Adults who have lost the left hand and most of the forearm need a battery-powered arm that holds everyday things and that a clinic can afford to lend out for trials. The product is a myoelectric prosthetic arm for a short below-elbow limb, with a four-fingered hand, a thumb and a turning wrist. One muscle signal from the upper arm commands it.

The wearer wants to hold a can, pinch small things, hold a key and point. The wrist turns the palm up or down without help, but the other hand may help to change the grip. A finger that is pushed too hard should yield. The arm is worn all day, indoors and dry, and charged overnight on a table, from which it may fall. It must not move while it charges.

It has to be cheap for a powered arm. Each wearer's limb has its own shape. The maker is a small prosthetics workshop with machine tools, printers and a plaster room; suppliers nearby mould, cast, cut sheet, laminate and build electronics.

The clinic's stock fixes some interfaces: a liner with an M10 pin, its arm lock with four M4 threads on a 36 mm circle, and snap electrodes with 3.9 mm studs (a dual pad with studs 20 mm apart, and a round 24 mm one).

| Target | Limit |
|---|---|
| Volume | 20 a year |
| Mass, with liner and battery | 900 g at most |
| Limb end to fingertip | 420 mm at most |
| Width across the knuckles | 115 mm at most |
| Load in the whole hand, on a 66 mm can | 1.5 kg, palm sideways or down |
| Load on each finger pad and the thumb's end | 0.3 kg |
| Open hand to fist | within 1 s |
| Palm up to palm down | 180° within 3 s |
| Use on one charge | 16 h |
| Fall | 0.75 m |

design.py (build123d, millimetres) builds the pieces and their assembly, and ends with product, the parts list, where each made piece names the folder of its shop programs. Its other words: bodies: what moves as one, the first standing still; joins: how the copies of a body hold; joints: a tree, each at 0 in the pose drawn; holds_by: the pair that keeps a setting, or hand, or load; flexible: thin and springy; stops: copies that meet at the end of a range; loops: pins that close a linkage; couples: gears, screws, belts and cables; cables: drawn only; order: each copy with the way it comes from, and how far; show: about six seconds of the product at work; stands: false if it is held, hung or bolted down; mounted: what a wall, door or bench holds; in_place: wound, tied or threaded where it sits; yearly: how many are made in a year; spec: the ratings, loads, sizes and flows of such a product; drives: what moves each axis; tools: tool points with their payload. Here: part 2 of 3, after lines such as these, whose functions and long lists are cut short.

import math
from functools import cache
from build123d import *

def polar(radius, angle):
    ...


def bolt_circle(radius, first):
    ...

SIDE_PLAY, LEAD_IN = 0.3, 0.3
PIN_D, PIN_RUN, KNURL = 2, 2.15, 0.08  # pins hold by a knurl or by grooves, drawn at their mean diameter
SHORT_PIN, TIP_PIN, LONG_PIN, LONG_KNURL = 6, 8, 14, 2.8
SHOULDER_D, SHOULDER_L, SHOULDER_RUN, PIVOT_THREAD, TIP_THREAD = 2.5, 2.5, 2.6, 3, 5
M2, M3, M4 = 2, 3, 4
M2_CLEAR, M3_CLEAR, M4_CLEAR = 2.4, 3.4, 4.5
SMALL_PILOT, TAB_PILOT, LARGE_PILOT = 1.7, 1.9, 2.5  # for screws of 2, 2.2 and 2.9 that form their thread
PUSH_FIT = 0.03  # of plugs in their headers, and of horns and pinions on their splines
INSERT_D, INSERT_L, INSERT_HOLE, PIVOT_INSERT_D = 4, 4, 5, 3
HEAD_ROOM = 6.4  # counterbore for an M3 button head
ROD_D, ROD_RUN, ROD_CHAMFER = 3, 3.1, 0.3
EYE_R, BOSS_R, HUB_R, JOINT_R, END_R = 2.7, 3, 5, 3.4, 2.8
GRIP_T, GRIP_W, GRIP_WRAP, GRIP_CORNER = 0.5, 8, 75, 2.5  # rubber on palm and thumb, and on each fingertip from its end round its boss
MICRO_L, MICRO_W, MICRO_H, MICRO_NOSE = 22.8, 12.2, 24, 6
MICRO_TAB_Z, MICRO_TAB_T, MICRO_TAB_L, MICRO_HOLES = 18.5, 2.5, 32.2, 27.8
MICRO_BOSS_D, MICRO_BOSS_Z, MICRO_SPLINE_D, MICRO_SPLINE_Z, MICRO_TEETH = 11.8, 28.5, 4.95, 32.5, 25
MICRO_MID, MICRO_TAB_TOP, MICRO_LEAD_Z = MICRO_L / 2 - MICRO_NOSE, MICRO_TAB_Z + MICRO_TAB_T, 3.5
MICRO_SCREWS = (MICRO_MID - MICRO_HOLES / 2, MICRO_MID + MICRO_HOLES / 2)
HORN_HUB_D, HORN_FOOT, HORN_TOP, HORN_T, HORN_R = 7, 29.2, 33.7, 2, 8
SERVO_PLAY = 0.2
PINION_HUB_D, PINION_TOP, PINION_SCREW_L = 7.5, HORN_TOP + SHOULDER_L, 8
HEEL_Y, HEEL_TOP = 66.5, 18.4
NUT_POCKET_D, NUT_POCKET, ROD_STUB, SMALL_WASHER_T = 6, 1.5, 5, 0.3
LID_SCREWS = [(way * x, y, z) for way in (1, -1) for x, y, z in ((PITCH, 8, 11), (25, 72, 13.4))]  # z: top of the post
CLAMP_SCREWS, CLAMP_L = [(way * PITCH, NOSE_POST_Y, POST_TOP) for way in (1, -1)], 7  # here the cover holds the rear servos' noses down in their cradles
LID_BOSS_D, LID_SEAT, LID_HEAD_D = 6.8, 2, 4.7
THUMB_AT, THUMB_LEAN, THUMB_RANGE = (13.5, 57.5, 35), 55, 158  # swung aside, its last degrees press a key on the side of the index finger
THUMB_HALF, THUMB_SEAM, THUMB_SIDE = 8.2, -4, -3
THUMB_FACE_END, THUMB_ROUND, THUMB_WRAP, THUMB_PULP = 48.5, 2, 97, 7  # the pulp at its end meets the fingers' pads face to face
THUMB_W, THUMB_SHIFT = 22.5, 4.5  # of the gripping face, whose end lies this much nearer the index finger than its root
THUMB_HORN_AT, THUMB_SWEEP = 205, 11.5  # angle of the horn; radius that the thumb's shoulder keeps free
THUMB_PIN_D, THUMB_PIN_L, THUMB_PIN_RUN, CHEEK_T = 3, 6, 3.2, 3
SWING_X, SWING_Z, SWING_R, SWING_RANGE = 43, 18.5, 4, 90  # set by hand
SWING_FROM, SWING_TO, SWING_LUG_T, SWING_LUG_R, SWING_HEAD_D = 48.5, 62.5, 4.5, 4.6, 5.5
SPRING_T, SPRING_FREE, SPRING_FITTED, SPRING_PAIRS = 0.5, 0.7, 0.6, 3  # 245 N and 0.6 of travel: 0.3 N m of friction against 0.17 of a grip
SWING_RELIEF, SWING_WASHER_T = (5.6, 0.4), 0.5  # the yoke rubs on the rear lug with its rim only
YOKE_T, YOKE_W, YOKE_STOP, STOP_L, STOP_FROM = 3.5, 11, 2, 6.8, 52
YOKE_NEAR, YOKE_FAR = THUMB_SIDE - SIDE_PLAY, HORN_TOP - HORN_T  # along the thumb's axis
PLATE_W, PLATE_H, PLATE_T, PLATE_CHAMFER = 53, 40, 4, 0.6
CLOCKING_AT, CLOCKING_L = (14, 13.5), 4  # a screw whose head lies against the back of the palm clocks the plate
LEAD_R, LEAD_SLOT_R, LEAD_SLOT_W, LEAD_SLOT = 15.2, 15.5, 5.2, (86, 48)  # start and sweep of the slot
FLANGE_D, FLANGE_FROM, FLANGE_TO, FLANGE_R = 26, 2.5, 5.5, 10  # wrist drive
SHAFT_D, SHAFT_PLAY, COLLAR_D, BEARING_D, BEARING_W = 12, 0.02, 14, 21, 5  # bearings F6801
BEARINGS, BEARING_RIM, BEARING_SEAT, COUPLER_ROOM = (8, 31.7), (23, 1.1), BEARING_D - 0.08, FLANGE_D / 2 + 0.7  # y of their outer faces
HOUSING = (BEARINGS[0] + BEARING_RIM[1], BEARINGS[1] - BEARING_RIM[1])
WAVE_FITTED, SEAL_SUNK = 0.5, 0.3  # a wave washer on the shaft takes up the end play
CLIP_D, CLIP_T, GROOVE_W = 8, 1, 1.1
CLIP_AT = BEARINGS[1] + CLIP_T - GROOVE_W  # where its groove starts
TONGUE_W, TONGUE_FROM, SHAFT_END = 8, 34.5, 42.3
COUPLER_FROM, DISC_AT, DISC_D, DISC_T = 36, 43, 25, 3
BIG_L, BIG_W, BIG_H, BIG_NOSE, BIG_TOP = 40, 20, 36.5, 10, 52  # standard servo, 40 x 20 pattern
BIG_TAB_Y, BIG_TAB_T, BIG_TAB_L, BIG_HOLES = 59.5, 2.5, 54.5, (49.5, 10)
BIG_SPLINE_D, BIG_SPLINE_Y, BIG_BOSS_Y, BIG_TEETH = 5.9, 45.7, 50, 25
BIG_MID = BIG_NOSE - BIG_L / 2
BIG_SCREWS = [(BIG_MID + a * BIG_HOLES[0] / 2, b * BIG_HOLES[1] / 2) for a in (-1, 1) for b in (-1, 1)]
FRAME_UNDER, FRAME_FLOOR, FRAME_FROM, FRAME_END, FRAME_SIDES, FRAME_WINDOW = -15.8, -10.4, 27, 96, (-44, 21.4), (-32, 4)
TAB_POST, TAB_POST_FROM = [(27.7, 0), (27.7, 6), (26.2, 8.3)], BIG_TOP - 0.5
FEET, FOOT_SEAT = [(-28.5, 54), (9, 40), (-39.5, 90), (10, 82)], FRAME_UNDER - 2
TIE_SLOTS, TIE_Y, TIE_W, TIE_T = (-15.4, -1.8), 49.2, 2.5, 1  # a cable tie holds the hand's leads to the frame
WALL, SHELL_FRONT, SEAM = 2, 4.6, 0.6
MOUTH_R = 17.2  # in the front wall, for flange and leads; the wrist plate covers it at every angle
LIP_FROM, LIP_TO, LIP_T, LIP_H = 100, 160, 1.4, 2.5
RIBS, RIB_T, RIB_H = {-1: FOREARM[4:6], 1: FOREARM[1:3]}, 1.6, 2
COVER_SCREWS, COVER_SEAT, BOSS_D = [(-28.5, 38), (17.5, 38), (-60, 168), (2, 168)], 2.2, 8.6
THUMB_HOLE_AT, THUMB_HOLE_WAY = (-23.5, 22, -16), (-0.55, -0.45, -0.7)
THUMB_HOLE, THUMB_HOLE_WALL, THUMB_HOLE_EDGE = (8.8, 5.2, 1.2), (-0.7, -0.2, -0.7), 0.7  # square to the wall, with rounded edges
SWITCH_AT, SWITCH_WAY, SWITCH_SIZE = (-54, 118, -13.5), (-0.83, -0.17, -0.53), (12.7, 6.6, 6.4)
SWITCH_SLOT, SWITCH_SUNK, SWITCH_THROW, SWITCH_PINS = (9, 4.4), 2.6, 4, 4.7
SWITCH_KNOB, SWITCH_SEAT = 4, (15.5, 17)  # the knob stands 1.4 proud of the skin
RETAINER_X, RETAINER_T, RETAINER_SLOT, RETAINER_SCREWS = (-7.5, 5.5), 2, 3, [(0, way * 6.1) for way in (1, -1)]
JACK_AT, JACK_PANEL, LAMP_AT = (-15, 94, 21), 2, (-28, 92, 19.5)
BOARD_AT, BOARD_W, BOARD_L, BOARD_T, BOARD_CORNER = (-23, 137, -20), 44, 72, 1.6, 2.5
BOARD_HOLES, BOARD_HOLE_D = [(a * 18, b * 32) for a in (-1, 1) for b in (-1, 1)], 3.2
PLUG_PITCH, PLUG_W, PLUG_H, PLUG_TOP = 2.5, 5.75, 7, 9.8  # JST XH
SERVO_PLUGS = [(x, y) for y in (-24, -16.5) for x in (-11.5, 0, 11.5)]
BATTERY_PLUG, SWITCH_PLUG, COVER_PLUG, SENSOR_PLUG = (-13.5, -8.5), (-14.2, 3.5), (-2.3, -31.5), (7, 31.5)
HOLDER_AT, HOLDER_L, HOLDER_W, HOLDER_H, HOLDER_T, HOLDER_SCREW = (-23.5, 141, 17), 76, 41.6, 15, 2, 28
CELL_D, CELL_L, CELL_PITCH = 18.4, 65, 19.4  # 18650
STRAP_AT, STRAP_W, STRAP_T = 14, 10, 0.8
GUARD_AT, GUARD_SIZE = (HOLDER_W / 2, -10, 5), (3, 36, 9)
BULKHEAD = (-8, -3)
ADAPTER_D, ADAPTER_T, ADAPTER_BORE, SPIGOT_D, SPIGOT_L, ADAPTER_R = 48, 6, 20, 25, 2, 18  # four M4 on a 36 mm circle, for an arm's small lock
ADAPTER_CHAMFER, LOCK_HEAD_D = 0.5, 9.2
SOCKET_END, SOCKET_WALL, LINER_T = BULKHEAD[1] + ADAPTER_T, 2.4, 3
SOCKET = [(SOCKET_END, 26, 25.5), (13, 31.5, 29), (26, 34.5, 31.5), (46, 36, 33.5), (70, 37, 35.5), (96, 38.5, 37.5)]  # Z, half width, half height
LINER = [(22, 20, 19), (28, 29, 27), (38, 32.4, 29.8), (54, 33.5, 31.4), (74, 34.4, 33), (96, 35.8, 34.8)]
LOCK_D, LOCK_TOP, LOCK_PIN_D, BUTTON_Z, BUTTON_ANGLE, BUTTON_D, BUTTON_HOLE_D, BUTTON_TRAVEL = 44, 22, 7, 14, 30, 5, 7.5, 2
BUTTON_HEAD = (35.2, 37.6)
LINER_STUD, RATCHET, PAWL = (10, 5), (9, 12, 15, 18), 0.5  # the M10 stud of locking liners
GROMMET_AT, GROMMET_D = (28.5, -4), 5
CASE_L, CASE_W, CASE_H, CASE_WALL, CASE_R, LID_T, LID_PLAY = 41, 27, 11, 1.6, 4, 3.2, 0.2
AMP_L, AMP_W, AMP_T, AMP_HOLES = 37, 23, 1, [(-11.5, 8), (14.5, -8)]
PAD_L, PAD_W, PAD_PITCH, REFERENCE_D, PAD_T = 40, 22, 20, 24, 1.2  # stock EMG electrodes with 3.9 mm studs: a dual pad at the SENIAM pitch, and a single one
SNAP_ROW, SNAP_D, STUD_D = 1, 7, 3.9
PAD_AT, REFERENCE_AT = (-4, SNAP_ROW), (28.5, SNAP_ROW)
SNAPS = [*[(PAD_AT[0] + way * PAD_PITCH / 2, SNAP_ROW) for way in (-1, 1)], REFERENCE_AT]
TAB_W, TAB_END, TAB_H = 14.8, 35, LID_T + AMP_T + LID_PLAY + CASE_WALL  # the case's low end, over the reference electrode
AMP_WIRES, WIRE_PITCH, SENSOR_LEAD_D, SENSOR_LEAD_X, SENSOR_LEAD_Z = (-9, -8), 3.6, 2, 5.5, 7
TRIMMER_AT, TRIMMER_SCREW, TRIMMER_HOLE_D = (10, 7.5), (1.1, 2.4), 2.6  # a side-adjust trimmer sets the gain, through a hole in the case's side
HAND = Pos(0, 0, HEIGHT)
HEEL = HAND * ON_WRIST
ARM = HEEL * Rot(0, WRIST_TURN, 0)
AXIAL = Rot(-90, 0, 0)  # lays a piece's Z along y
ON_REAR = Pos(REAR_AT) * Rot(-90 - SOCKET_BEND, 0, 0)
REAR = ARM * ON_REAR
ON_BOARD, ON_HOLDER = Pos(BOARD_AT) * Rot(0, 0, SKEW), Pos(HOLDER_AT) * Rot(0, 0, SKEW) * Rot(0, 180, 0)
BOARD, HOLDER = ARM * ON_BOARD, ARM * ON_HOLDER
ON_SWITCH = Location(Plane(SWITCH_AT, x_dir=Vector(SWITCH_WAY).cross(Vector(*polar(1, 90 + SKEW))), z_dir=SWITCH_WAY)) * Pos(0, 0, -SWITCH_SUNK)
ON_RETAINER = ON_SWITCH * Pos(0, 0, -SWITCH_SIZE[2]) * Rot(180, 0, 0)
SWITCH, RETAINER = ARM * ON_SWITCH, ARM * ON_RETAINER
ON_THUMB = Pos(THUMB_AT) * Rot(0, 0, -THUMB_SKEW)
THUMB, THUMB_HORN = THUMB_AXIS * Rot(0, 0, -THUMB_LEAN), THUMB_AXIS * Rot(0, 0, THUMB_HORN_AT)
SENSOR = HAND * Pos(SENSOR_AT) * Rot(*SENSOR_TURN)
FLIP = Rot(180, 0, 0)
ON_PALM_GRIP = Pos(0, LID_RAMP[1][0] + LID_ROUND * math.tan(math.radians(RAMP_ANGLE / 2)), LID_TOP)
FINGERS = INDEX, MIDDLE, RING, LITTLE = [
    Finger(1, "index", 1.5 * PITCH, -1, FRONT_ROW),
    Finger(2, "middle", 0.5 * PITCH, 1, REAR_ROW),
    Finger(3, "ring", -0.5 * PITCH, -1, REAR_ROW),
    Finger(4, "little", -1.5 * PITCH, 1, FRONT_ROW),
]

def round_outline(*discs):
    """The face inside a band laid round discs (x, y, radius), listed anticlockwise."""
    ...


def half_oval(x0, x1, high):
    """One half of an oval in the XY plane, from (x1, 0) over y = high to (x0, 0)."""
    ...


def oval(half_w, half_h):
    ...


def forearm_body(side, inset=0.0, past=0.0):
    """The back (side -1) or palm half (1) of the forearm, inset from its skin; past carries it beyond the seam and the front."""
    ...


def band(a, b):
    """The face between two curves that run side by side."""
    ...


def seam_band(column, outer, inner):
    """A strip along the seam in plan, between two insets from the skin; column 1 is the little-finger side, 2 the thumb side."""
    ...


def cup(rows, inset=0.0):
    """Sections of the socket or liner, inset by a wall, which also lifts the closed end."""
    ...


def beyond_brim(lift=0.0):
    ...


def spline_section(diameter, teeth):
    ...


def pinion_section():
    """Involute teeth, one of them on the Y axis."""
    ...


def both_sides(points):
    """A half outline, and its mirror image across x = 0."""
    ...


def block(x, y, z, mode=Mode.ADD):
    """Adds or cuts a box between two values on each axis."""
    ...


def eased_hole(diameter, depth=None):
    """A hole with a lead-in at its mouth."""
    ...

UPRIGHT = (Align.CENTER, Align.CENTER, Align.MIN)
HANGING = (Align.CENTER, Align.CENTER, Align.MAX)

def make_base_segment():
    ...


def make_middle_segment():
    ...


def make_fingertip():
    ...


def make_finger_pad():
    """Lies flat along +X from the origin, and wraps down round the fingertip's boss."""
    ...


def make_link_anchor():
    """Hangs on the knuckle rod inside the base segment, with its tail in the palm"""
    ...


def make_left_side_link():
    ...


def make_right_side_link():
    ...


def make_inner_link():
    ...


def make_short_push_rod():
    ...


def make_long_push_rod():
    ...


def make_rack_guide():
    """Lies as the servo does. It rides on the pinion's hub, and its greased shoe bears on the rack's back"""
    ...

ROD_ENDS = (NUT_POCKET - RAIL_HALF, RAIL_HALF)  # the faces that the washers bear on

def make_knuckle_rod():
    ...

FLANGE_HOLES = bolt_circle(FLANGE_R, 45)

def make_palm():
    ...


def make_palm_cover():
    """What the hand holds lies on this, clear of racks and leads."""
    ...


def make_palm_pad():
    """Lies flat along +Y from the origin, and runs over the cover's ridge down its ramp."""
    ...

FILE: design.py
def make_thumb_pad():
    """Lies flat along -X from the origin, and wraps down over the thumb's end"""
    face, half = THUMB_FACE_END - THUMB_SEAM, THUMB_W / 2
    with BuildPart() as pad:
        with BuildSketch():
            Polygon((0, -half), (0, half), (-face, THUMB_SHIFT + half), (-face, THUMB_SHIFT - half))
        extrude(amount=GRIP_T)
        with BuildSketch(Plane.YZ):
            Rectangle(THUMB_W, GRIP_T, align=(Align.CENTER, Align.MIN))
        revolve(axis=Axis((0, 0, -THUMB_ROUND), (0, 1, 0)), revolution_arc=THUMB_WRAP)
        with Locations(Pos(0, 0, -THUMB_ROUND) * Rot(0, THUMB_WRAP, 0)):
            block((0, THUMB_PULP), (-half, half), (THUMB_ROUND, THUMB_ROUND + GRIP_T))
    return pad.part


def make_thumb_yoke():
    """Lies as the palm does."""
    along = lambda x: Plane(ON_THUMB * Location(Plane.YZ.offset(x)))  # square to the thumb's axis: y, z from that axis
    half, under, inner = YOKE_W / 2, HEEL_TOP - THUMB_AT[2], MICRO_H + 0.6
    horn_end = polar(HORN_R, THUMB_HORN_AT + 90)
    feet = [(1 - half, under + 1.5, 1), (half - 1, under + 1.5, 1)]
    with BuildPart() as yoke:
        bars = [(YOKE_NEAR - CHEEK_T, SWING_X - THUMB_AT[0], half, YOKE_T), (inner, YOKE_FAR, half, -under - THUMB_SWEEP)]
        bars += [(YOKE_NEAR - CHEEK_T, YOKE_NEAR + 5, HEEL_Y + 4 - THUMB_AT[1], YOKE_T)]  # rests on the heel when the thumb is opposed
        for start, end, rear, height in bars:
            with BuildSketch(along(start)):
                with Locations((-half, under)):
                    Rectangle(half + rear, height, align=Align.MIN)
            extrude(amount=end - start)
        with BuildSketch(Plane.XZ.offset(-SWING_FROM)):
            with Locations((SWING_X, SWING_Z)):
                Circle(SWING_R)
        extrude(amount=SWING_FROM - SWING_TO)
        block((SWING_X, SWING_X + STOP_L), (STOP_FROM, SWING_TO), (SWING_Z - YOKE_STOP, SWING_Z + YOKE_STOP))  # meets the palm's wall when the thumb is open
        with BuildSketch(along(YOKE_NEAR - CHEEK_T)):
            add(round_outline((0, 0, 4.5), *feet))
        extrude(amount=CHEEK_T)
        with BuildSketch(along(inner)):  # boss for the screw in the horn's end
            with Locations(horn_end):
                Circle(EYE_R)
            Circle(MICRO_BOSS_D / 2 + SERVO_PLAY, mode=Mode.SUBTRACT)
        extrude(amount=YOKE_FAR - inner)
        with BuildSketch(along(YOKE_FAR)):
            add(round_outline((0, 0, 6.2), *feet, (*horn_end, BOSS_R)))
            Circle(HORN_HUB_D / 2 + 0.1, mode=Mode.SUBTRACT)
            Rectangle(5.4, 7, align=(Align.CENTER, Align.MIN), mode=Mode.SUBTRACT)  # the servo's shaft drops in here
        extrude(amount=MICRO_BOSS_Z + SIDE_PLAY - YOKE_FAR)
        with Locations(Pos(SWING_X, SWING_TO, SWING_Z) * AXIAL):
            CounterBoreHole(ROD_RUN / 2, SWING_RELIEF[0] / 2, SWING_RELIEF[1], SWING_TO - SWING_FROM)
        with Locations(along(YOKE_NEAR - CHEEK_T).location * FLIP):
            eased_hole(THUMB_PIN_D, CHEEK_T)
        with Locations(along(YOKE_FAR).location * Pos(horn_end)):
            Hole(TAB_PILOT / 2, 6)
    return yoke.part


# ---------------------------------------------------------------- wrist (Z along the axis)
def make_wrist_plate():
    with BuildPart() as plate:
        extrude(oval(PLATE_W / 2, PLATE_H / 2), PLATE_T, dir=(0, 0, 1))
        chamfer(plate.faces().sort_by(Axis.Z)[-1].edges(), PLATE_CHAMFER)
        with Locations(Pos(CLOCKING_AT) * FLIP):
            eased_hole(TAB_PILOT)
        with Locations((0, 0, FLANGE_FROM)):
            Cylinder(FLANGE_D / 2 + 0.1, PLATE_T, align=UPRIGHT, mode=Mode.SUBTRACT)
        with Locations(*FLANGE_HOLES):
            Hole(M3_CLEAR / 2)
        with BuildSketch():
            SlotArc(Edge.make_circle(LEAD_SLOT_R, start_angle=LEAD_SLOT[0], end_angle=sum(LEAD_SLOT)), LEAD_SLOT_W)
        extrude(amount=PLATE_T, mode=Mode.SUBTRACT)
    return plate.part


SHAFT_R, SHAFT_CHAMFER = (SHAFT_D - SHAFT_PLAY) / 2, 0.5
SHAFT_PROFILE = [  # radius, Z
    (FLANGE_D / 2 - SHAFT_CHAMFER, FLANGE_FROM),
    (FLANGE_D / 2, FLANGE_FROM + SHAFT_CHAMFER),
    (FLANGE_D / 2, FLANGE_TO),
    (COLLAR_D / 2, FLANGE_TO),
    (COLLAR_D / 2, BEARINGS[0] - WAVE_FITTED),
    (SHAFT_R, BEARINGS[0] - WAVE_FITTED),
    (SHAFT_R, CLIP_AT),
    (CLIP_D / 2, CLIP_AT),
    (CLIP_D / 2, CLIP_AT + GROOVE_W),
    (SHAFT_R, CLIP_AT + GROOVE_W),
    (SHAFT_R, SHAFT_END - SHAFT_CHAMFER),
    (SHAFT_R - SHAFT_CHAMFER, SHAFT_END),
]


def make_wrist_shaft():
    with BuildPart() as shaft:
        with BuildSketch(Plane.XZ):
            Polygon((0, FLANGE_FROM), *SHAFT_PROFILE, (0, SHAFT_END))
        revolve(axis=Axis.Z)
        with Locations(*[(*p, FLANGE_FROM) for p in FLANGE_HOLES]):
            Hole(M3_CLEAR / 2, FLANGE_TO - FLANGE_FROM)
        for way in (1, -1):  # flats that drive it
            block((way * TONGUE_W / 2, way * SHAFT_D), (-SHAFT_D, SHAFT_D), (TONGUE_FROM, SHAFT_END), Mode.SUBTRACT)
    return shaft.part


def make_wrist_coupler():
    with BuildPart() as coupler:
        with BuildSketch(Plane.XY.offset(COUPLER_FROM)):
            Circle(FLANGE_D / 2)
            RectangleRounded(TONGUE_W + 0.2, SHAFT_D + 0.8, 1.5, mode=Mode.SUBTRACT)
        extrude(amount=DISC_AT - COUPLER_FROM)
        chamfer(coupler.faces().sort_by(Axis.Z)[0].inner_wires()[0].edges(), 0.5)
        with Locations(*FLANGE_HOLES):
            Hole(M3_CLEAR / 2, 50)
    return coupler.part


# ---------------------------------------------------------------- forearm (all but the switch's retainer lie as the forearm does)
def tab_posts():
    """Take the wrist servo's tab screws, and keep clear of the cover."""
    with BuildPart() as posts:
        with BuildSketch(Plane.XZ.offset(-TAB_POST_FROM)):
            with Locations((BIG_MID, 0)):
                Polygon(*both_sides(TAB_POST))
        extrude(amount=TAB_POST_FROM - BIG_TAB_Y)
        add(forearm_body(1, WALL + SIDE_PLAY, 1), mode=Mode.INTERSECT)
    return posts.part


def make_wrist_frame():
    """Carries the wrist's bearings and servo"""
    coupler_end = DISC_AT + DISC_T + 1
    with BuildPart() as frame:
        block(FRAME_SIDES, (FRAME_FROM, FRAME_END), (FRAME_UNDER, 0))
        block((-17, 17), (FRAME_FROM - 4, FRAME_FROM), (FRAME_FLOOR, 0))
        add(forearm_body(-1, WALL + SIDE_PLAY, 1), mode=Mode.INTERSECT)
        block(FRAME_SIDES, (BIG_TAB_Y, FRAME_END), (FRAME_FLOOR, 0), Mode.SUBTRACT)
        add(tab_posts())
        block((BIG_NOSE - BIG_L - SIDE_PLAY, BIG_NOSE + SIDE_PLAY), (TAB_POST_FROM, BIG_TAB_Y), (FRAME_FLOOR, BIG_W), Mode.SUBTRACT)
        block((-23, BIG_NOSE + SIDE_PLAY), (coupler_end, TAB_POST_FROM), (FRAME_FLOOR, 0), Mode.SUBTRACT)
        block(FRAME_WINDOW, (BIG_TAB_Y + 6, FRAME_END), (FRAME_UNDER, 0), Mode.SUBTRACT)  # the leads rise through here
        with Locations(*[(x, TIE_Y, FRAME_FLOOR) for x in TIE_SLOTS]):
            Box(TIE_T + 1, TIE_W + 0.7, FRAME_FLOOR - FRAME_UNDER, align=HANGING, mode=Mode.SUBTRACT)
        with Locations(AXIAL * Pos(0, 0, HOUSING[0])):
            Cylinder(FLANGE_D / 2, HOUSING[1] - HOUSING[0], align=UPRIGHT)
        with Locations(AXIAL * Pos(0, 0, HOUSING[1])):
            Cylinder(COUPLER_ROOM, coupler_end - HOUSING[1], align=UPRIGHT, mode=Mode.SUBTRACT)
        with Locations(AXIAL * Pos(0, 0, HOUSING[0]) * FLIP, AXIAL * Pos(0, 0, HOUSING[1])):
            eased_hole(BEARING_SEAT, HOUSING[1] - HOUSING[0])
        with Locations(*[Pos(x, BIG_TAB_Y, z) * AXIAL for x, z in BIG_SCREWS]):
            eased_hole(LARGE_PILOT, BIG_TAB_Y - TAB_POST_FROM)
        with Locations(*[Pos(x, y, FRAME_UNDER) * FLIP for x, y in FEET], *COVER_SCREWS[:2]):
            eased_hole(INSERT_D, INSERT_HOLE + 1)
    return frame.part


def pillars(side, places, diameter):
    """Pillars from each place (x, y, z) out to the middle of the wall."""
    with BuildPart() as posts:
        with Locations(*places):
            Cylinder(diameter / 2, 40, align=UPRIGHT if side > 0 else HANGING)
        add(forearm_body(side, WALL / 2, 1), mode=Mode.INTERSECT)
    return posts.part


def rear_plane(z):
    return Plane(ON_REAR * Pos(0, 0, z))


def bulkhead(side, inset):
    with BuildPart() as wall:
        add(forearm_body(side, inset))
        split(bisect_by=rear_plane(BULKHEAD[0]), keep=Keep.TOP)
        split(bisect_by=rear_plane(BULKHEAD[1]), keep=Keep.BOTTOM)
    return wall.part


def front_wall(side):
    with BuildPart() as wall:
        add(forearm_body(side, WALL / 2))
        split(bisect_by=Plane(AXIAL * Pos(0, 0, SHELL_FRONT + WALL)), keep=Keep.BOTTOM)
        with Locations(AXIAL):
            Hole(MOUTH_R)
    return wall.part


def switch_seat():
    """Solid from the wall to the back of the switch."""
    with BuildPart() as seat:
        with Locations(ON_SWITCH * Pos(0, 0, -SWITCH_SIZE[2])):
            Box(*SWITCH_SEAT, 2 * SWITCH_SIZE[2], align=UPRIGHT)
        add(forearm_body(-1, WALL / 2, 1), mode=Mode.INTERSECT)
    return seat.part


def lip(column):
    with BuildPart() as strip:
        extrude(seam_band(column, WALL / 2, WALL + SIDE_PLAY + LIP_T), LIP_H, dir=(0, 0, -1))
        extrude(seam_band(column, WALL + SIDE_PLAY, WALL + SIDE_PLAY + LIP_T), LIP_H, dir=(0, 0, 1))
        block((-80, 30), (LIP_FROM, LIP_TO), (-5, 5), Mode.INTERSECT)
    return strip.part


def ribs(side):
    with BuildPart() as hoops:
        for y, x0, x1, back, front in RIBS[side]:
            outer, inner = (half_oval(x0 + inset, x1 - inset, (front if side > 0 else back) - side * inset) for inset in (WALL / 2, WALL + RIB_H))
            extrude(Plane.XZ.offset(-y) * band(outer, inner), RIB_T, dir=(0, 1, 0))
    return hoops.part.solids()


BOARD_POSTS = [(ON_BOARD * Pos(p)).position for p in BOARD_HOLES]
HOLDER_POSTS = [(ON_HOLDER * Pos(0, way * HOLDER_SCREW)).position for way in (-1, 1)]
ADAPTER_TAPS, LOCK_TAPS = bolt_circle(ADAPTER_R, 45), bolt_circle(ADAPTER_R, 0)


def make_forearm_shell():
    with BuildPart() as shell:
        add(forearm_body(-1))
        add(forearm_body(-1, WALL, 1), mode=Mode.SUBTRACT)
        with BuildSketch(Plane(THUMB_HOLE_AT, x_dir=Vector(THUMB_HOLE_WALL).cross(Vector(-1, 0, 1)), z_dir=THUMB_HOLE_WALL)):
            RectangleRounded(*THUMB_HOLE)
        extrude(amount=7, both=True, mode=Mode.SUBTRACT)
        skins = shell.faces().sort_by(SortBy.AREA)[-2:]
        fillet([edge for skin in skins for edge in skin.inner_wires()[0].edges()], THUMB_HOLE_EDGE)
        split(bisect_by=rear_plane(0), keep=Keep.BOTTOM)
        add(bulkhead(-1, WALL / 2))  # inner walls
        add(bulkhead(1, WALL + SIDE_PLAY))
        add([lip(1), lip(2), front_wall(-1), switch_seat()])
        add(ribs(-1))
        add(pillars(-1, [*[(x, y, FRAME_UNDER) for x, y in FEET], *BOARD_POSTS, *COVER_SCREWS[2:]], BOSS_D))
        with Locations(*[(x, y, FOOT_SEAT) for x, y in FEET]):
            Hole(M3_CLEAR / 2, 3)
            Cylinder(HEAD_ROOM / 2, 15, align=HANGING, mode=Mode.SUBTRACT)
        with Locations(*BOARD_POSTS, *COVER_SCREWS[2:]):
            eased_hole(INSERT_D, INSERT_HOLE)
        with Locations(ON_SWITCH):  # pocket and slot for the main switch
            Box(SWITCH_SIZE[0] + 0.4, SWITCH_SIZE[1] + 0.4, 8, align=HANGING, mode=Mode.SUBTRACT)
            Box(*SWITCH_SLOT, 8, align=UPRIGHT, mode=Mode.SUBTRACT)
        with Locations(*[ON_RETAINER * Pos(p) for p in RETAINER_SCREWS]):
            eased_hole(TAB_PILOT, 5.2)
        with Locations(ON_REAR * Pos(0, 0, BULKHEAD[1])):
            Hole(SPIGOT_D / 2 + 0.15, 6)
            with Locations(*ADAPTER_TAPS):
                Hole(M4_CLEAR / 2, 6)
            with Locations(GROMMET_AT):
                Hole(GROMMET_D / 2, 6)
    return shell.part


def make_forearm_cover():
    with BuildPart() as cover:
        add(forearm_body(1))
        add(forearm_body(1, WALL, 1), mode=Mode.SUBTRACT)
        split(bisect_by=rear_plane(0), keep=Keep.BOTTOM)
        for column in (1, 2):  # the seam shows as a groove
            extrude(Pos(0, -1) * seam_band(column, -2, SEAM), SEAM, both=True, mode=Mode.SUBTRACT)
        add([*ribs(1), front_wall(1)])
        add(pillars(1, [*COVER_SCREWS, *HOLDER_POSTS], BOSS_D - 1))
        for (x, y, z), diameter in ((JACK_AT, 15), (LAMP_AT, 7)):
            add(pillars(1, [(x, y, z - JACK_PANEL)], diameter))
        with Locations(*[(x, y, COVER_SEAT) for x, y in COVER_SCREWS]):
            Hole(M3_CLEAR / 2, 3)
            Cylinder(HEAD_ROOM / 2 - 0.2, 25, align=UPRIGHT, mode=Mode.SUBTRACT)
        with Locations(*[Pos(p) * FLIP for p in HOLDER_POSTS]):
            eased_hole(INSERT_D, INSERT_HOLE)
        with Locations(JACK_AT):
            Hole(4.15, 4)
            Cylinder(5.5, 5, align=UPRIGHT, mode=Mode.SUBTRACT)
        with Locations(LAMP_AT):
            Hole(1.65, 5)
    return cover.part


def make_switch_retainer():
    """Screwed on behind the main switch, it takes a knock on the knob."""
    half = SWITCH_SEAT[1] / 2
    with BuildPart() as retainer:
        block(RETAINER_X, (-half, half), (0, RETAINER_T))
        fillet(retainer.edges().filter_by(Axis.Z), 2)
        block((-SWITCH_PINS - 1, RETAINER_X[1]), (-RETAINER_SLOT / 2, RETAINER_SLOT / 2), (0, RETAINER_T), Mode.SUBTRACT)
        with Locations(*RETAINER_SCREWS):
            Hole(M2_CLEAR / 2)
    return retainer.part


# ---------------------------------------------------------------- socket
def make_socket_adapter():
    with BuildPart() as adapter:
        with Locations((0, 0, BULKHEAD[1])):
            Cylinder(ADAPTER_D / 2, ADAPTER_T, align=UPRIGHT)
            Cylinder(SPIGOT_D / 2, SPIGOT_L, align=HANGING)
        chamfer([face.outer_wire().edge() for face in (adapter.faces().sort_by(Axis.Z)[k] for k in (0, -1))], ADAPTER_CHAMFER)
        chamfer(adapter.edges().filter_by(GeomType.CIRCLE).group_by(SortBy.RADIUS)[-1].sort_by(Axis.Z)[0], ADAPTER_CHAMFER)
        Hole(ADAPTER_BORE / 2)
        with Locations(*ADAPTER_TAPS):
            Hole(M4 / 2)
        with Locations(*[Pos(*p, BULKHEAD[1]) * FLIP for p in LOCK_TAPS]):
            CounterSinkHole(M4_CLEAR / 2, LOCK_HEAD_D / 2, counter_sink_angle=90)
    return adapter.part


ON_BUTTON = Pos(0, 0, BUTTON_Z) * Rot(0, 0, BUTTON_ANGLE) * Rot(0, 90, 0)

def make_socket():
    with BuildPart() as socket:
        loft(cup(SOCKET))
        loft(cup(SOCKET, SOCKET_WALL), mode=Mode.SUBTRACT)
        extrude(beyond_brim(), 50, both=True, mode=Mode.SUBTRACT)
        with Locations(*[(*p, SOCKET_END) for p in LOCK_TAPS]):
            Hole(M4_CLEAR / 2, SOCKET_WALL)
        with Locations(ON_BUTTON):
            Cylinder(BUTTON_HOLE_D / 2, 50, align=UPRIGHT, mode=Mode.SUBTRACT)
    return socket.part


# ---------------------------------------------------------------- boards and sensor
def bare_board(outline, thickness, holes, diameter):
    with BuildPart() as board:
        extrude(outline, thickness, dir=(0, 0, 1))
        with Locations(*holes):
            Hole(diameter / 2)
    return board.part


def controller_outline():
    with BuildSketch() as outline:
        RectangleRounded(BOARD_W, BOARD_L, BOARD_CORNER)
    return outline.sketch


def sensor_outline(inset):
    """The case in plan, inset from its skin."""
    with BuildSketch() as outline:
        Rectangle(CASE_L - 2 * inset, CASE_W - 2 * inset)
        with Locations((0, SNAP_ROW)):
            Rectangle(TAB_END - inset, TAB_W - 2 * inset, align=(Align.MIN, Align.CENTER))
        inside = lambda v: abs(v.X - CASE_L / 2 + inset) < 0.1 and abs(v.Y - SNAP_ROW) < TAB_W / 2
        fillet(outline.vertices().filter_by(inside), 0.5 + inset)
        fillet(outline.vertices().filter_by(lambda v: v.X > TAB_END - inset - 0.1 or abs(v.Y) > CASE_W / 2 - inset - 0.1), CASE_R - inset)
    return outline.sketch


AMP_INSET = (CASE_W - AMP_W) / 2


def make_controller_board():
    return bare_board(controller_outline(), BOARD_T, BOARD_HOLES, BOARD_HOLE_D)


def make_sensor_board():
    return bare_board(sensor_outline(AMP_INSET), AMP_T, AMP_HOLES, M2_CLEAR)


def make_sensor_case():
    with BuildPart() as case:
        with BuildSketch():
            RectangleRounded(CASE_L, CASE_W, CASE_R)
        extrude(amount=CASE_H)
        fillet(case.faces().sort_by(Axis.Z)[-1].edges(), 1.5)
        extrude(sensor_outline(0), TAB_H, dir=(0, 0, 1))
        with BuildSketch():
            RectangleRounded(CASE_L - 2 * CASE_WALL, CASE_W - 2 * CASE_WALL, CASE_R - CASE_WALL)
        extrude(amount=CASE_H - CASE_WALL, mode=Mode.SUBTRACT)
        extrude(sensor_outline(CASE_WALL), TAB_H - CASE_WALL, dir=(0, 0, 1), mode=Mode.SUBTRACT)
        with Locations(*[(*p, LID_T + AMP_T) for p in AMP_HOLES]):
            Cylinder(2.4, CASE_H - CASE_WALL - LID_T - AMP_T, align=UPRIGHT)
            Hole(TAB_PILOT / 2, 5)
        with Locations(Plane((SENSOR_LEAD_X, -CASE_W / 2, SENSOR_LEAD_Z), z_dir=(0, -1, 0))):
            eased_hole(SENSOR_LEAD_D + 0.2, CASE_WALL)
        with Locations(Plane((TRIMMER_AT[0] + TRIMMER_SCREW[0], CASE_W / 2, LID_T + AMP_T + TRIMMER_SCREW[1]), z_dir=(0, 1, 0))):
            eased_hole(TRIMMER_HOLE_D, CASE_WALL)
    return case.part


def make_sensor_lid():
    with BuildPart() as lid:
        extrude(sensor_outline(CASE_WALL + LID_PLAY), LID_T, dir=(0, 0, 1))
        with Locations(*SNAPS):
            Hole(SNAP_D / 2 + LID_PLAY)
        with Locations(*[Pos(p) * FLIP for p in AMP_HOLES]):
            CounterBoreHole(M2_CLEAR / 2, 2.3, 2)
        with BuildSketch(Plane.XY.offset(LID_T)):  # room for the lead's solder joints
            with Locations(AMP_WIRES):
                SlotCenterToCenter(2 * WIRE_PITCH, 2.4)
        extrude(amount=-2, mode=Mode.SUBTRACT)
    return lid.part


# ---------------------------------------------------------------- bought units
def make_micro_servo():
    with BuildPart() as case:
        with BuildSketch():
            with Locations((MICRO_MID, 0)):
                RectangleRounded(MICRO_L, MICRO_W, 0.8)
        extrude(amount=MICRO_H)
        with BuildSketch(Plane.XY.offset(MICRO_TAB_Z)):
            with Locations((MICRO_MID, 0)):
                RectangleRounded(MICRO_TAB_L, MICRO_W - 0.4, 2)
            with Locations(*[(x, 0) for x in MICRO_SCREWS]):
                Circle(M2_CLEAR / 2, mode=Mode.SUBTRACT)
        extrude(amount=MICRO_TAB_T)
        with BuildSketch(Plane.XY.offset(MICRO_H)):
            Circle(MICRO_BOSS_D / 2 - 0.1)
            with Locations((6.2, 0)):
                Circle(2.7)
        extrude(amount=MICRO_BOSS_Z - MICRO_H)
        with Locations((0, 0, MICRO_BOSS_Z)):
            Hole(2.53, 5)
    return case.part


def servo_output(journal, start, end, diameter, teeth, thread):
    """A splined output from start to end along Z, on a journal 5 long, tapped for the horn's screw."""
    with BuildPart() as output:
        with Locations((0, 0, start)):
            Cylinder(journal / 2, 5, align=HANGING)
        extrude(Pos(0, 0, start) * spline_section(diameter, teeth), end - start)
        with Locations((0, 0, end)):
            Hole(thread / 2, 6)
    return output.part


def make_micro_servo_output():
    return servo_output(5, MICRO_BOSS_Z, MICRO_SPLINE_Z, MICRO_SPLINE_D, MICRO_TEETH, 2.5)


def make_servo_horn():
    with BuildPart() as horn:
        with Locations((0, 0, HORN_FOOT)):
            Cylinder(HORN_HUB_D / 2, HORN_TOP - HORN_T - HORN_FOOT, align=UPRIGHT)
        extrude(Pos(0, 0, HORN_TOP - HORN_T) * round_outline((0, 0, HORN_HUB_D / 2), (HORN_R, 0, EYE_R)), HORN_T, dir=(0, 0, 1))
        extrude(spline_section(MICRO_SPLINE_D - PUSH_FIT, MICRO_TEETH), MICRO_SPLINE_Z, mode=Mode.SUBTRACT)
        with Locations((0, 0), (HORN_R, 0)):  # the end hole is opened with a drill
            Hole(SHOULDER_RUN / 2, 40)
    return horn.part


def make_servo_pinion():
    with BuildPart() as pinion:
        with Locations((0, 0, HORN_FOOT)):
            Cylinder(PINION_HUB_D / 2, HORN_TOP - HORN_FOOT, align=UPRIGHT)
        extrude(Pos(0, 0, HORN_TOP) * pinion_section(), PINION_TOP - HORN_TOP, dir=(0, 0, 1))
        extrude(spline_section(MICRO_SPLINE_D - PUSH_FIT, MICRO_TEETH), MICRO_SPLINE_Z, mode=Mode.SUBTRACT)
        Hole(SHOULDER_RUN / 2, 40)
    return pinion.part


def make_wrist_servo():
    """Lies as the forearm does."""
    with BuildPart() as case:
        for start, length, size, corner in ((BIG_TOP, BIG_H, (BIG_L, BIG_W), 1.5), (BIG_TAB_Y, BIG_TAB_T, (BIG_TAB_L, BIG_W - 1.6), 2.5)):
            with BuildSketch(Plane.XZ.offset(-start)):
                with Locations((BIG_MID, 0)):
                    RectangleRounded(*size, corner)
            extrude(amount=-length)
        with Locations(AXIAL * Pos(0, 0, BIG_BOSS_Y)):
            Cylinder(6.5, BIG_TOP - BIG_BOSS_Y, align=UPRIGHT)
            Hole(3.13, 5)
        with Locations(*[Pos(x, BIG_TAB_Y, z) * AXIAL for x, z in BIG_SCREWS]):
            Hole(M3_CLEAR / 2, BIG_TAB_T)
    return case.part


def make_wrist_servo_output():
    return servo_output(6.2, 0, BIG_BOSS_Y - BIG_SPLINE_Y, BIG_SPLINE_D, BIG_TEETH, M3)


def make_disc_horn():
    with BuildPart() as horn:
        with Locations((0, 0, DISC_AT)):
            Cylinder(DISC_D / 2, DISC_T, align=UPRIGHT)
            Cylinder(4.5, BIG_BOSS_Y - 0.7 - DISC_AT, align=UPRIGHT)
        with Locations(Pos(0, 0, DISC_AT) * FLIP):
            CounterBoreHole(1.6, 3, 1.5)
        extrude(Pos(0, 0, BIG_BOSS_Y) * FLIP * spline_section(BIG_SPLINE_D - PUSH_FIT, BIG_TEETH), BIG_BOSS_Y - BIG_SPLINE_Y, mode=Mode.SUBTRACT)
        with Locations(*FLANGE_HOLES):
            Hole(M3 / 2, 50)
    return horn.part


CELL_Z = HOLDER_T + CELL_D / 2
CELLS = [Pos(way * CELL_PITCH / 2, 0, CELL_Z) * Rot(way * 90, 0, 0) * Pos(0, 0, -CELL_L / 2) for way in (-1, 1)]


def make_battery_holder():
    with BuildPart() as holder:
        Box(HOLDER_W, HOLDER_L, HOLDER_H, align=UPRIGHT)
        block((-CELL_PITCH / 2, CELL_PITCH / 2), (-CELL_L / 2 - 2, CELL_L / 2 + 2), (HOLDER_T, HOLDER_H), Mode.SUBTRACT)
        with Locations(*[cell * Pos(0, 0, CELL_L / 2) for cell in CELLS]):
            Cylinder(CELL_D / 2 + 0.05, CELL_L + 4, mode=Mode.SUBTRACT)
            with Locations((0, 0, CELL_L / 2 + 1), (0, 0, -CELL_L / 2 - 1)):
                Cylinder(3, 2)  # contact springs
        with Locations((0, HOLDER_SCREW), (0, -HOLDER_SCREW)):
            Hole(M3_CLEAR / 2)
    return holder.part


def make_cell_strap():
    half = HOLDER_W / 2
    inside = [(half - 0.1, 0.1, 0.15), (half - 0.1, HOLDER_H - 0.1, 0.15), (CELL_PITCH / 2, CELL_Z, CELL_D / 2)]
    inside += [(-x, z, radius) for x, z, radius in reversed(inside)]
    with BuildPart() as strap:
        with BuildSketch(Plane.XZ.offset(-STRAP_AT)):
            add(round_outline(*[(x, z, radius + STRAP_T) for x, z, radius in inside]))
            add(round_outline(*inside), mode=Mode.SUBTRACT)
        extrude(amount=STRAP_W / 2, both=True)
    return strap.part


def cable_tie(length, height, corner, width, thickness):
    """Drawn tight round a rounded rectangle, with its head on top."""
    with BuildPart() as tie:
        with BuildSketch():
            RectangleRounded(length + 2 * thickness, height + 2 * thickness, corner + thickness)
            with Locations((0, height / 2)):
                Rectangle(1.6 * width, 1.4 * width, align=(Align.CENTER, Align.MIN))
            with Locations((0, height / 2 + thickness)):
                Rectangle(1.6 * width - 1.2, 1.4 * width - thickness - 0.6, align=(Align.CENTER, Align.MIN), mode=Mode.SUBTRACT)
            RectangleRounded(length, height, corner, mode=Mode.SUBTRACT)
        extrude(amount=width)
    return tie.part


LEAD_RUN_Z = FRAME_UNDER - 1


def make_cable_tie():
    return cable_tie(TIE_SLOTS[1] - TIE_SLOTS[0] - TIE_T, FRAME_FLOOR - LEAD_RUN_Z + 1, 0.3, TIE_W, TIE_T)


def make_small_cable_tie():
    return cable_tie(SENSOR_LEAD_D, SENSOR_LEAD_D, 0.9, 1.8, 0.7)


def make_cell():
    return turned((8.8, 0), (CELL_D / 2, 0.5), (CELL_D / 2, 63.3), (8.8, 63.8), (3.3, 63.8), (3.3, CELL_L))


def make_protection_board():
    with BuildPart() as board:
        Box(*GUARD_SIZE, align=(Align.MIN, Align.CENTER, Align.MIN))
    return board.part


def make_main_switch():
    with BuildPart() as switch:
        Box(*SWITCH_SIZE, align=HANGING)
        Box(SWITCH_THROW + 2, 2, 2, align=HANGING, mode=Mode.SUBTRACT)
        with Locations((0, 0, -SWITCH_SIZE[2])):
            with GridLocations(SWITCH_PINS, 0, 3, 1):
                Box(0.8, 2, 2.5, align=HANGING)
    return switch.part


def make_switch_slider():
    with BuildPart() as slider:
        Box(3.8, 3.8, SWITCH_KNOB, align=UPRIGHT)
        chamfer(slider.faces().sort_by(Axis.Z)[-1].edges(), 0.4)
        Box(2, 1.9, 1.9, align=HANGING)
    return slider.part


def make_charging_socket():
    return turned((3.25, -13), (3.25, -8), (4, -8), (4, 0), (5, 0), (5, 2), (2.85, 2), (2.85, -7), (1, -7), (1, 1))


def make_lamp():
    with BuildPart() as lamp:
        add(turned((1.9, 0), (1.9, 1), (1.5, 1), (1.5, 5.2)))
        fillet(lamp.edges().sort_by(Axis.Z)[-1], 1.4)
        with GridLocations(2.5, 0, 2, 1):
            Box(0.5, 0.5, 4, align=HANGING)
    return lamp.part


def plug_room(poles):
    return (poles - 1) * PLUG_PITCH + 3.2, PLUG_W - 1.7


def make_header(poles):
    length, width = plug_room(poles)
    with BuildPart() as header:
        Box(length + 1.7, PLUG_W, PLUG_H, align=UPRIGHT)
        with Locations((0, 0, 2)):
            Box(length, width, PLUG_H, align=UPRIGHT, mode=Mode.SUBTRACT)
            with Locations((0, -width / 2)):
                Box(1.5, 2, PLUG_H, align=UPRIGHT, mode=Mode.SUBTRACT)  # keyway
    return header.part


def make_plug(poles):
    length, width = plug_room(poles)
    with BuildPart() as plug:
        with Locations((0, 0, 2)):
            Box(length + PUSH_FIT, width + PUSH_FIT, PLUG_TOP - 2, align=UPRIGHT)
            with Locations((0, -width / 2)):
                Box(1.4, 1.6, PLUG_TOP - 2, align=UPRIGHT)
    return plug.part


LOCK_FOOT = SOCKET_END + SOCKET_WALL


def make_pin_lock():
    with BuildPart() as lock:
        with Locations((0, 0, LOCK_FOOT)):
            Cylinder(LOCK_D / 2, LOCK_TOP - LOCK_FOOT, align=UPRIGHT)
        Hole(LOCK_PIN_D / 2 + 0.05, 30)
        with Locations((0, 0, RATCHET[-1])):
            add(ring(LOCK_PIN_D - 2 * PAWL, LOCK_PIN_D + 1, 1))  # its pawl
        with Locations(*[(*p, LOCK_FOOT) for p in LOCK_TAPS]):
            Hole(M4 / 2, 10)
        with Locations(ON_BUTTON * Pos(0, 0, LOCK_D / 2)):
            Hole(BUTTON_D / 2, 12)
    return lock.part


def make_release_button():
    with BuildPart() as button:
        add(turned((BUTTON_D / 2, LOCK_D / 2 - 12 + BUTTON_TRAVEL), (BUTTON_D / 2, BUTTON_HEAD[0]), *[(5, z) for z in BUTTON_HEAD]))
        fillet(button.edges().sort_by(Axis.Z)[-1], 2)
    return button.part


def make_liner():
    with BuildPart() as liner:
        loft(cup(LINER))
        loft(cup(LINER, LINER_T), mode=Mode.SUBTRACT)
        extrude(beyond_brim(3), 50, both=True, mode=Mode.SUBTRACT)
        with Locations((0, 0, LOCK_TOP + 1)):  # the cap that takes the pin
            Cylinder(12, LINER_STUD[1] + 1, align=UPRIGHT)
        with Locations((0, 0, LOCK_TOP)):
            Hole(LINER_STUD[0] / 2, LINER_STUD[1] + 1)
    return liner.part


def make_liner_pin():
    (d, length), r = LINER_STUD, LOCK_PIN_D / 2
    teeth = [point for z in RATCHET for point in ((r, z), (r - PAWL, z), (r - PAWL, z + 1), (r, z + 2))]
    return turned((2, RATCHET[0] - 3), (r, RATCHET[0] - 1), *teeth, (r, LOCK_TOP), (d / 2, LOCK_TOP), (d / 2, LOCK_TOP + length))


def make_snap_socket():
    return turned((STUD_D / 2 - 0.3, 0), (SNAP_D / 2, 0), (SNAP_D / 2, LID_T), (0, LID_T), (0, 2.6), (STUD_D / 2, 2.6), (STUD_D / 2, 0.8), (STUD_D / 2 - 0.3, 0.8), solid=False)


def electrode_stud():
    return turned((STUD_D / 2 - 0.35, 0), (STUD_D / 2 - 0.35, 0.8), (STUD_D / 2 - 0.02, 0.8), (STUD_D / 2 - 0.02, 2), (1.4, 2.5))


def make_gel_electrode():
    with BuildPart() as pad:
        with BuildSketch():
            SlotOverall(PAD_L, PAD_W)
        extrude(amount=-PAD_T)
        with GridLocations(PAD_PITCH, 0, 2, 1):
            add(electrode_stud())
    return pad.part


def make_reference_electrode():
    with BuildPart() as pad:
        Cylinder(REFERENCE_D / 2, PAD_T, align=HANGING)
        add(electrode_stud())
    return pad.part


def make_grommet():
    near, far = BULKHEAD
    return turned((1, near - 1.5), (3.5, near - 1.5), (3.5, near), (GROMMET_D / 2, near), (GROMMET_D / 2, far), (3.5, far), (3.5, far + 1.5), (1, far + 1.5), solid=False)


# ---------------------------------------------------------------- standard parts
def turned(*profile, solid=True):
    """A profile of (radius, Z) revolved; a solid one is closed along the axis."""
    with BuildPart() as part:
        with BuildSketch(Plane.XZ):
            Polygon(*([(0, profile[0][1]), *profile, (0, profile[-1][1])] if solid else profile))
        revolve(axis=Axis.Z)
    return part.part


def ring(bore, outside, thickness):
    return turned((bore / 2, 0), (outside / 2, 0), (outside / 2, thickness), (bore / 2, thickness), solid=False)


def screw(profile, key=None):
    """A turned screw with a hexagon socket of that key size, or a cross recess."""
    top, size = profile[-1][1], profile[-1][0]
    with BuildPart() as part:
        add(turned(*profile))
        with BuildSketch(Plane.XY.offset(top)):
            if key:
                RegularPolygon(key / 2, 6, major_radius=False)
            else:
                Rectangle(1.6 * size, 0.5)
                Rectangle(0.5, 1.6 * size)
        extrude(amount=-0.6 * (key or 1.6), mode=Mode.SUBTRACT)
    return part.part


def shank(d, length):
    return [(0.38 * d, -length), (d / 2, 0.12 * d - length), (d / 2, 0)]


def cap_screw(d, length, head, key):
    return screw([*shank(d, length), (head / 2, 0), (head / 2, 0.9 * d), (head / 2 - 0.25, d)], key)


def button_screw(length):
    return screw([*shank(M3, length), (2.85, 0), (2.85, 0.25), (2.4, 0.95), (1.3, 1.65)], 2)


def tapping_screw(d, length):
    return screw([(0.1 * d, -length), (d / 2, 0.8 * d - length), (d / 2, 0), (0.95 * d, 0), (0.95 * d, 0.48 * d), (0.63 * d, 0.83 * d)])


def shoulder_screw(thread):
    return screw([*shank(M2, thread), (SHOULDER_D / 2, 0), (SHOULDER_D / 2, SHOULDER_L), (2.1, SHOULDER_L), (2.1, SHOULDER_L + 0.6), (1.9, SHOULDER_L + 0.8)], 1.3)


def make_horn_screw():
    return screw([*shank(2.5, 5), (2.5, 0), (2.5, 0.95), (1.45, 2.1)])


def make_pinion_screw():
    """Its wide head keeps the rack on the pinion."""
    return screw([*shank(2.5, PINION_SCREW_L), (3.5, 0), (3.5, 0.6), (3.3, 0.8), (1.8, 0.8)])


def make_lock_screw():
    return screw([(1.6, -16), (M4 / 2, -15.6), (M4 / 2, -2.48), (4.48, 0)], 2.5)


def nut(d, flats, height, collar=0.0):
    with BuildPart() as part:
        with BuildSketch():
            RegularPolygon(flats / 2, 6, major_radius=False)
        extrude(amount=height)
        if collar:
            Cylinder(flats / 2 - 0.15, height + collar, align=UPRIGHT)
        Hole(d / 2)
    return part.part


def hinge_pin(d, length, knurl):
    """Hangs from its knurled end."""
    return turned((0.4 * d, -length), (d / 2, 0.1 * d - length), (d / 2, -knurl), ((d + KNURL) / 2, -knurl), ((d + KNURL) / 2, 0))


def grooved_pin(length):
    """Hangs from one end; its middle third is grooved."""
    r, fat, plain = PIN_D / 2, (PIN_D + KNURL) / 2, length / 3
    half = [(0.8 * r, 0), (r, 0.2 * r), (r, plain), (fat, plain)]
    return turned(*[(radius, z - length) for radius, z in half], *[(radius, -z) for radius, z in reversed(half)])


def make_disc_spring():
    return turned((1.6, 0), (4, SPRING_FREE - SPRING_T), (4, SPRING_FREE), (1.6, SPRING_T), solid=False)


def ball_row(radius, play=0.0):
    near, far = 1.5 - play, BEARING_W - 1.5 + play
    return [(radius, near), (9 + play, near), (9 + play, far), (radius, far)]


def make_bearing_inner_ring():
    return turned((SHAFT_D / 2, 0), (7.45, 0), *ball_row(7.45), (7.45, BEARING_W), (SHAFT_D / 2, BEARING_W), solid=False)


def make_bearing_outer_ring():
    rim, thickness = BEARING_RIM
    outside = [(rim / 2, 0), (rim / 2, thickness), (BEARING_D / 2, thickness), (BEARING_D / 2, BEARING_W)]
    seal = [(7.7, SEAL_SUNK), (9.2, SEAL_SUNK), (9.2, 0)]
    return turned(*seal, *outside, *[(r, BEARING_W - z) for r, z in reversed(seal)], *reversed(ball_row(7.7, 0.02)), solid=False)


def threaded_insert(thread, outside, length):
    return turned((thread / 2, -length), (outside / 2, -length), (outside / 2, 0), (thread / 2, 0), solid=False)


def make_wave_washer():
    return ring(SHAFT_D + 0.2, 14.8, WAVE_FITTED)


def make_e_clip():
    with BuildPart() as clip:
        with BuildSketch():
            Circle(8)
            Circle(CLIP_D / 2, mode=Mode.SUBTRACT)
            Polygon((0, -3.3), (2.3, -3.3), (9, -4), (9, 4), (2.3, 3.3), (0, 3.3), mode=Mode.SUBTRACT)
        extrude(amount=CLIP_T)
    return clip.part


# ---------------------------------------------------------------- places of the small parts
def across(x, y, z, way):
    """A frame on the palm with its Z along x."""
    return HAND * Location(Plane((way * x, y, z), z_dir=(way, 0, 0)))


ALONG_ROD = HAND * Rot(0, 90, 0)
SWING = HAND * Pos(SWING_X, 0, SWING_Z) * AXIAL
SWING_SEAT = SWING_TO + SWING_LUG_T  # behind it: washer, pairs of disc springs rim to rim, lock nut
SPRING_RIMS = [SWING * Pos(0, 0, SWING_SEAT + SWING_WASHER_T + (2 * k + 1) * SPRING_FITTED) for k in range(SPRING_PAIRS)]
WRIST = HEEL * AXIAL
BEARING_FRAMES = [WRIST * Pos(0, 0, BEARINGS[0]), WRIST * Pos(0, 0, BEARINGS[1]) * FLIP]
SERVO_FRAMES, OUTPUT_FRAMES = [*[f.servo for f in FINGERS], THUMB], [*[f.pinion for f in FINGERS], THUMB_HORN]
PLUGS = {3: [*SERVO_PLUGS, SENSOR_PLUG], 4: [BATTERY_PLUG], 5: [SWITCH_PLUG], 6: [COVER_PLUG]}
ON_PLUG = {poles: [BOARD * Pos(*p, BOARD_T) for p in places] for poles, places in PLUGS.items()}

if __name__ == "__main__":
    base_segment, middle_segment, fingertip = make_base_segment(), make_middle_segment(), make_fingertip()
    finger_pad, link_anchor = make_finger_pad(), make_link_anchor()
    left_link, right_link, inner_link = make_left_side_link(), make_right_side_link(), make_inner_link()
    short_rod, long_rod = make_short_push_rod(), make_long_push_rod()
    pivot_screw, tip_screw = shoulder_screw(PIVOT_THREAD), shoulder_screw(TIP_THREAD)
    micro_servo, micro_output = make_micro_servo(), make_micro_servo_output()
    pinion, pinion_screw, rack_guide = make_servo_pinion(), make_pinion_screw(), make_rack_guide()
    short_pin, tip_pin, long_pin = grooved_pin(SHORT_PIN), grooved_pin(TIP_PIN), hinge_pin(PIN_D, LONG_PIN, LONG_KNURL)
    insert, pivot_insert = threaded_insert(M3, INSERT_D, INSERT_L), threaded_insert(M2, PIVOT_INSERT_D, PIVOT_THREAD)
    cell, snap, disc_spring, small_tie = make_cell(), make_snap_socket(), make_disc_spring(), make_small_cable_tie()
    rod_washer, rod_nut = ring(2.2, 5, SMALL_WASHER_T), nut(M2, 4, 1.6, 0.6)
    tab_screw, short_screw, servo_screw = tapping_screw(2.2, 9.5), tapping_screw(2.2, 6.5), tapping_screw(2.9, 9.5)
    case_screw, flange_screw, adapter_screw, lock_screw = button_screw(6), button_screw(10), cap_screw(M4, 10, 7, 3), make_lock_screw()
    inner_ring, outer_ring = make_bearing_inner_ring(), make_bearing_outer_ring()
    three_pole_header, three_pole_plug = make_header(3), make_plug(3)
    rod_ends = [ALONG_ROD * Pos(0, 0, ROD_ENDS[0]) * FLIP, ALONG_ROD * Pos(0, 0, ROD_ENDS[1])]

    assembly = Compound(children=[
        ARM * make_forearm_shell(),  # Forearm shell-1
        ARM * make_forearm_cover(),  # Forearm cover-1
        ARM * make_wrist_frame(),  # Wrist frame-1
        REAR * make_socket_adapter(),  # Socket adapter-1
        REAR * make_socket(),  # Socket-1
        REAR * make_pin_lock(),  # Pin lock-1
        REAR * ON_BUTTON * make_release_button(),  # Release button-1
        REAR * make_liner(),  # Liner-1
        REAR * make_liner_pin(),  # Liner pin-1
        *[REAR * Pos(*p, BULKHEAD[0]) * FLIP * adapter_screw for p in ADAPTER_TAPS],  # Adapter screw
        *[REAR * Pos(*p, BULKHEAD[1] + 0.12) * FLIP * lock_screw for p in LOCK_TAPS],  # Lock screw
        REAR * Pos(GROMMET_AT) * make_grommet(),  # Grommet-1
        REAR * Pos(*GROMMET_AT, BULKHEAD[0] - 1.5) * Rot(0, 0, 90) * FLIP * small_tie,  # Small cable tie-1
        # Wrist
        WRIST * make_wrist_plate(),  # Wrist plate-1
        WRIST * Pos(CLOCKING_AT) * FLIP * tapping_screw(2.2, CLOCKING_L),  # Clocking screw-1
        WRIST * make_wrist_shaft(),  # Wrist shaft-1
        WRIST * make_wrist_coupler(),  # Wrist coupler-1
        WRIST * make_disc_horn(),  # Disc horn-1
        WRIST * Pos(0, 0, BIG_BOSS_Y) * FLIP * make_wrist_servo_output(),  # Wrist servo output-1
        ARM * make_wrist_servo(),  # Wrist servo-1
        *[place * inner_ring for place in BEARING_FRAMES],  # Bearing inner ring
        *[place * outer_ring for place in BEARING_FRAMES],  # Bearing outer ring
        WRIST * Pos(0, 0, BEARINGS[0] - WAVE_FITTED) * make_wave_washer(),  # Wave washer-1
        ARM * AXIAL * Pos(0, 0, BEARINGS[1]) * Rot(0, 0, 90) * make_e_clip(),  # E-clip-1
        *[WRIST * Pos(*p, FLANGE_TO) * flange_screw for p in FLANGE_HOLES],  # Flange screw
        *[WRIST * Pos(*p, COUPLER_FROM) * FLIP * flange_screw for p in FLANGE_HOLES],  # Flange screw
        *[ARM * Pos(x, BIG_TAB_Y + BIG_TAB_T, z) * AXIAL * servo_screw for x, z in BIG_SCREWS],  # Wrist servo screw
        ARM * Pos(sum(TIE_SLOTS) / 2, TIE_Y + TIE_W / 2, (FRAME_FLOOR + LEAD_RUN_Z - 1) / 2) * Rot(90, 0, 0) * make_cable_tie(),  # Cable tie-1
        # Inserts and the screws in them
        *[ARM * Pos(*p, FRAME_UNDER) * FLIP * insert for p in FEET],  # Insert
        *[ARM * Pos(p) * insert for p in [*COVER_SCREWS, *BOARD_POSTS]],  # Insert
        *[ARM * Pos(p) * FLIP * insert for p in HOLDER_POSTS],  # Insert
        *[WRIST * Pos(p) * insert for p in FLANGE_HOLES],  # Insert
        *[ARM * Pos(*p, FOOT_SEAT) * FLIP * case_screw for p in FEET],  # Case screw
        *[ARM * Pos(*p, COVER_SEAT) * case_screw for p in COVER_SCREWS],  # Case screw
        *[BOARD * Pos(*p, BOARD_T) * case_screw for p in BOARD_HOLES],  # Case screw
        *[HOLDER * Pos(0, way * HOLDER_SCREW, HOLDER_T) * case_screw for way in (-1, 1)],  # Case screw
        WRIST * Pos(0, 0, DISC_AT + 1.5) * FLIP * case_screw,  # Case screw
        # Electrics
        BOARD * make_controller_board(),  # Controller board-1
        ON_PLUG[6][0] * make_header(6),  # Six-pole header-1
        ON_PLUG[6][0] * make_plug(6),  # Six-pole plug-1
        *[place * three_pole_header for place in ON_PLUG[3]],  # Three-pole header
        *[place * three_pole_plug for place in ON_PLUG[3]],  # Three-pole plug
        ON_PLUG[4][0] * make_header(4),  # Four-pole header-1
        ON_PLUG[4][0] * make_plug(4),  # Four-pole plug-1
        ON_PLUG[5][0] * make_header(5),  # Five-pole header-1
        ON_PLUG[5][0] * make_plug(5),  # Five-pole plug-1
        HOLDER * make_battery_holder(),  # Battery holder-1
        *[HOLDER * place * cell for place in CELLS],  # Cell
        HOLDER * make_cell_strap(),  # Cell strap-1
        HOLDER * Pos(GUARD_AT) * make_protection_board(),  # Protection board-1
        SWITCH * make_main_switch(),  # Main switch-1
        SWITCH * Pos(SWITCH_THROW / 2, 0) * make_switch_slider(),  # Switch slider-1
        RETAINER * make_switch_retainer(),  # Switch retainer-1
        *[RETAINER * Pos(*p, RETAINER_T) * short_screw for p in RETAINER_SCREWS],  # Short tapping screw
        ARM * Pos(JACK_AT) * make_charging_socket(),  # Charging socket-1
        ARM * Pos(JACK_AT) * Pos(0, 0, -JACK_PANEL) * FLIP * nut(8, 13, 4),  # Socket nut-1
        ARM * Pos(LAMP_AT) * Pos(0, 0, -JACK_PANEL - 1) * make_lamp(),  # Lamp-1
        # Muscle sensor
        SENSOR * make_sensor_case(),  # Sensor case-1
        SENSOR * make_sensor_lid(),  # Sensor lid-1
        SENSOR * Pos(0, 0, LID_T) * make_sensor_board(),  # Sensor board-1
        *[SENSOR * Pos(p) * snap for p in SNAPS],  # Snap socket
        SENSOR * Pos(PAD_AT) * make_gel_electrode(),  # Gel electrode-1
        SENSOR * Pos(REFERENCE_AT) * make_reference_electrode(),  # Reference electrode-1
        SENSOR * Pos(SENSOR_LEAD_X, CASE_WALL - CASE_W / 2, SENSOR_LEAD_Z) * AXIAL * Rot(0, 0, 90) * small_tie,  # Small cable tie-2
        *[SENSOR * Pos(*p, 2) * FLIP * short_screw for p in AMP_HOLES],  # Short tapping screw
        # Palm and fingers
        HAND * make_palm(),  # Palm-1
        ALONG_ROD * make_knuckle_rod(),  # Knuckle rod-1
        *[end * rod_washer for end in rod_ends],  # Rod washer
        *[end * Pos(0, 0, SMALL_WASHER_T) * rod_nut for end in rod_ends],  # Rod nut
        HAND * make_palm_cover(),  # Palm cover-1
        HAND * ON_PALM_GRIP * make_palm_pad(),  # Palm pad-1
        *[HAND * Pos(x, y, z + LID_SEAT) * short_screw for x, y, z in LID_SCREWS + CLAMP_SCREWS],  # Short tapping screw
        *[f.lane * link_anchor for f in FINGERS],  # Link anchor
        *[f.base * base_segment for f in FINGERS],  # Finger base segment
        *[f.middle * middle_segment for f in FINGERS],  # Finger middle segment
        *[f.tip * fingertip for f in FINGERS],  # Fingertip
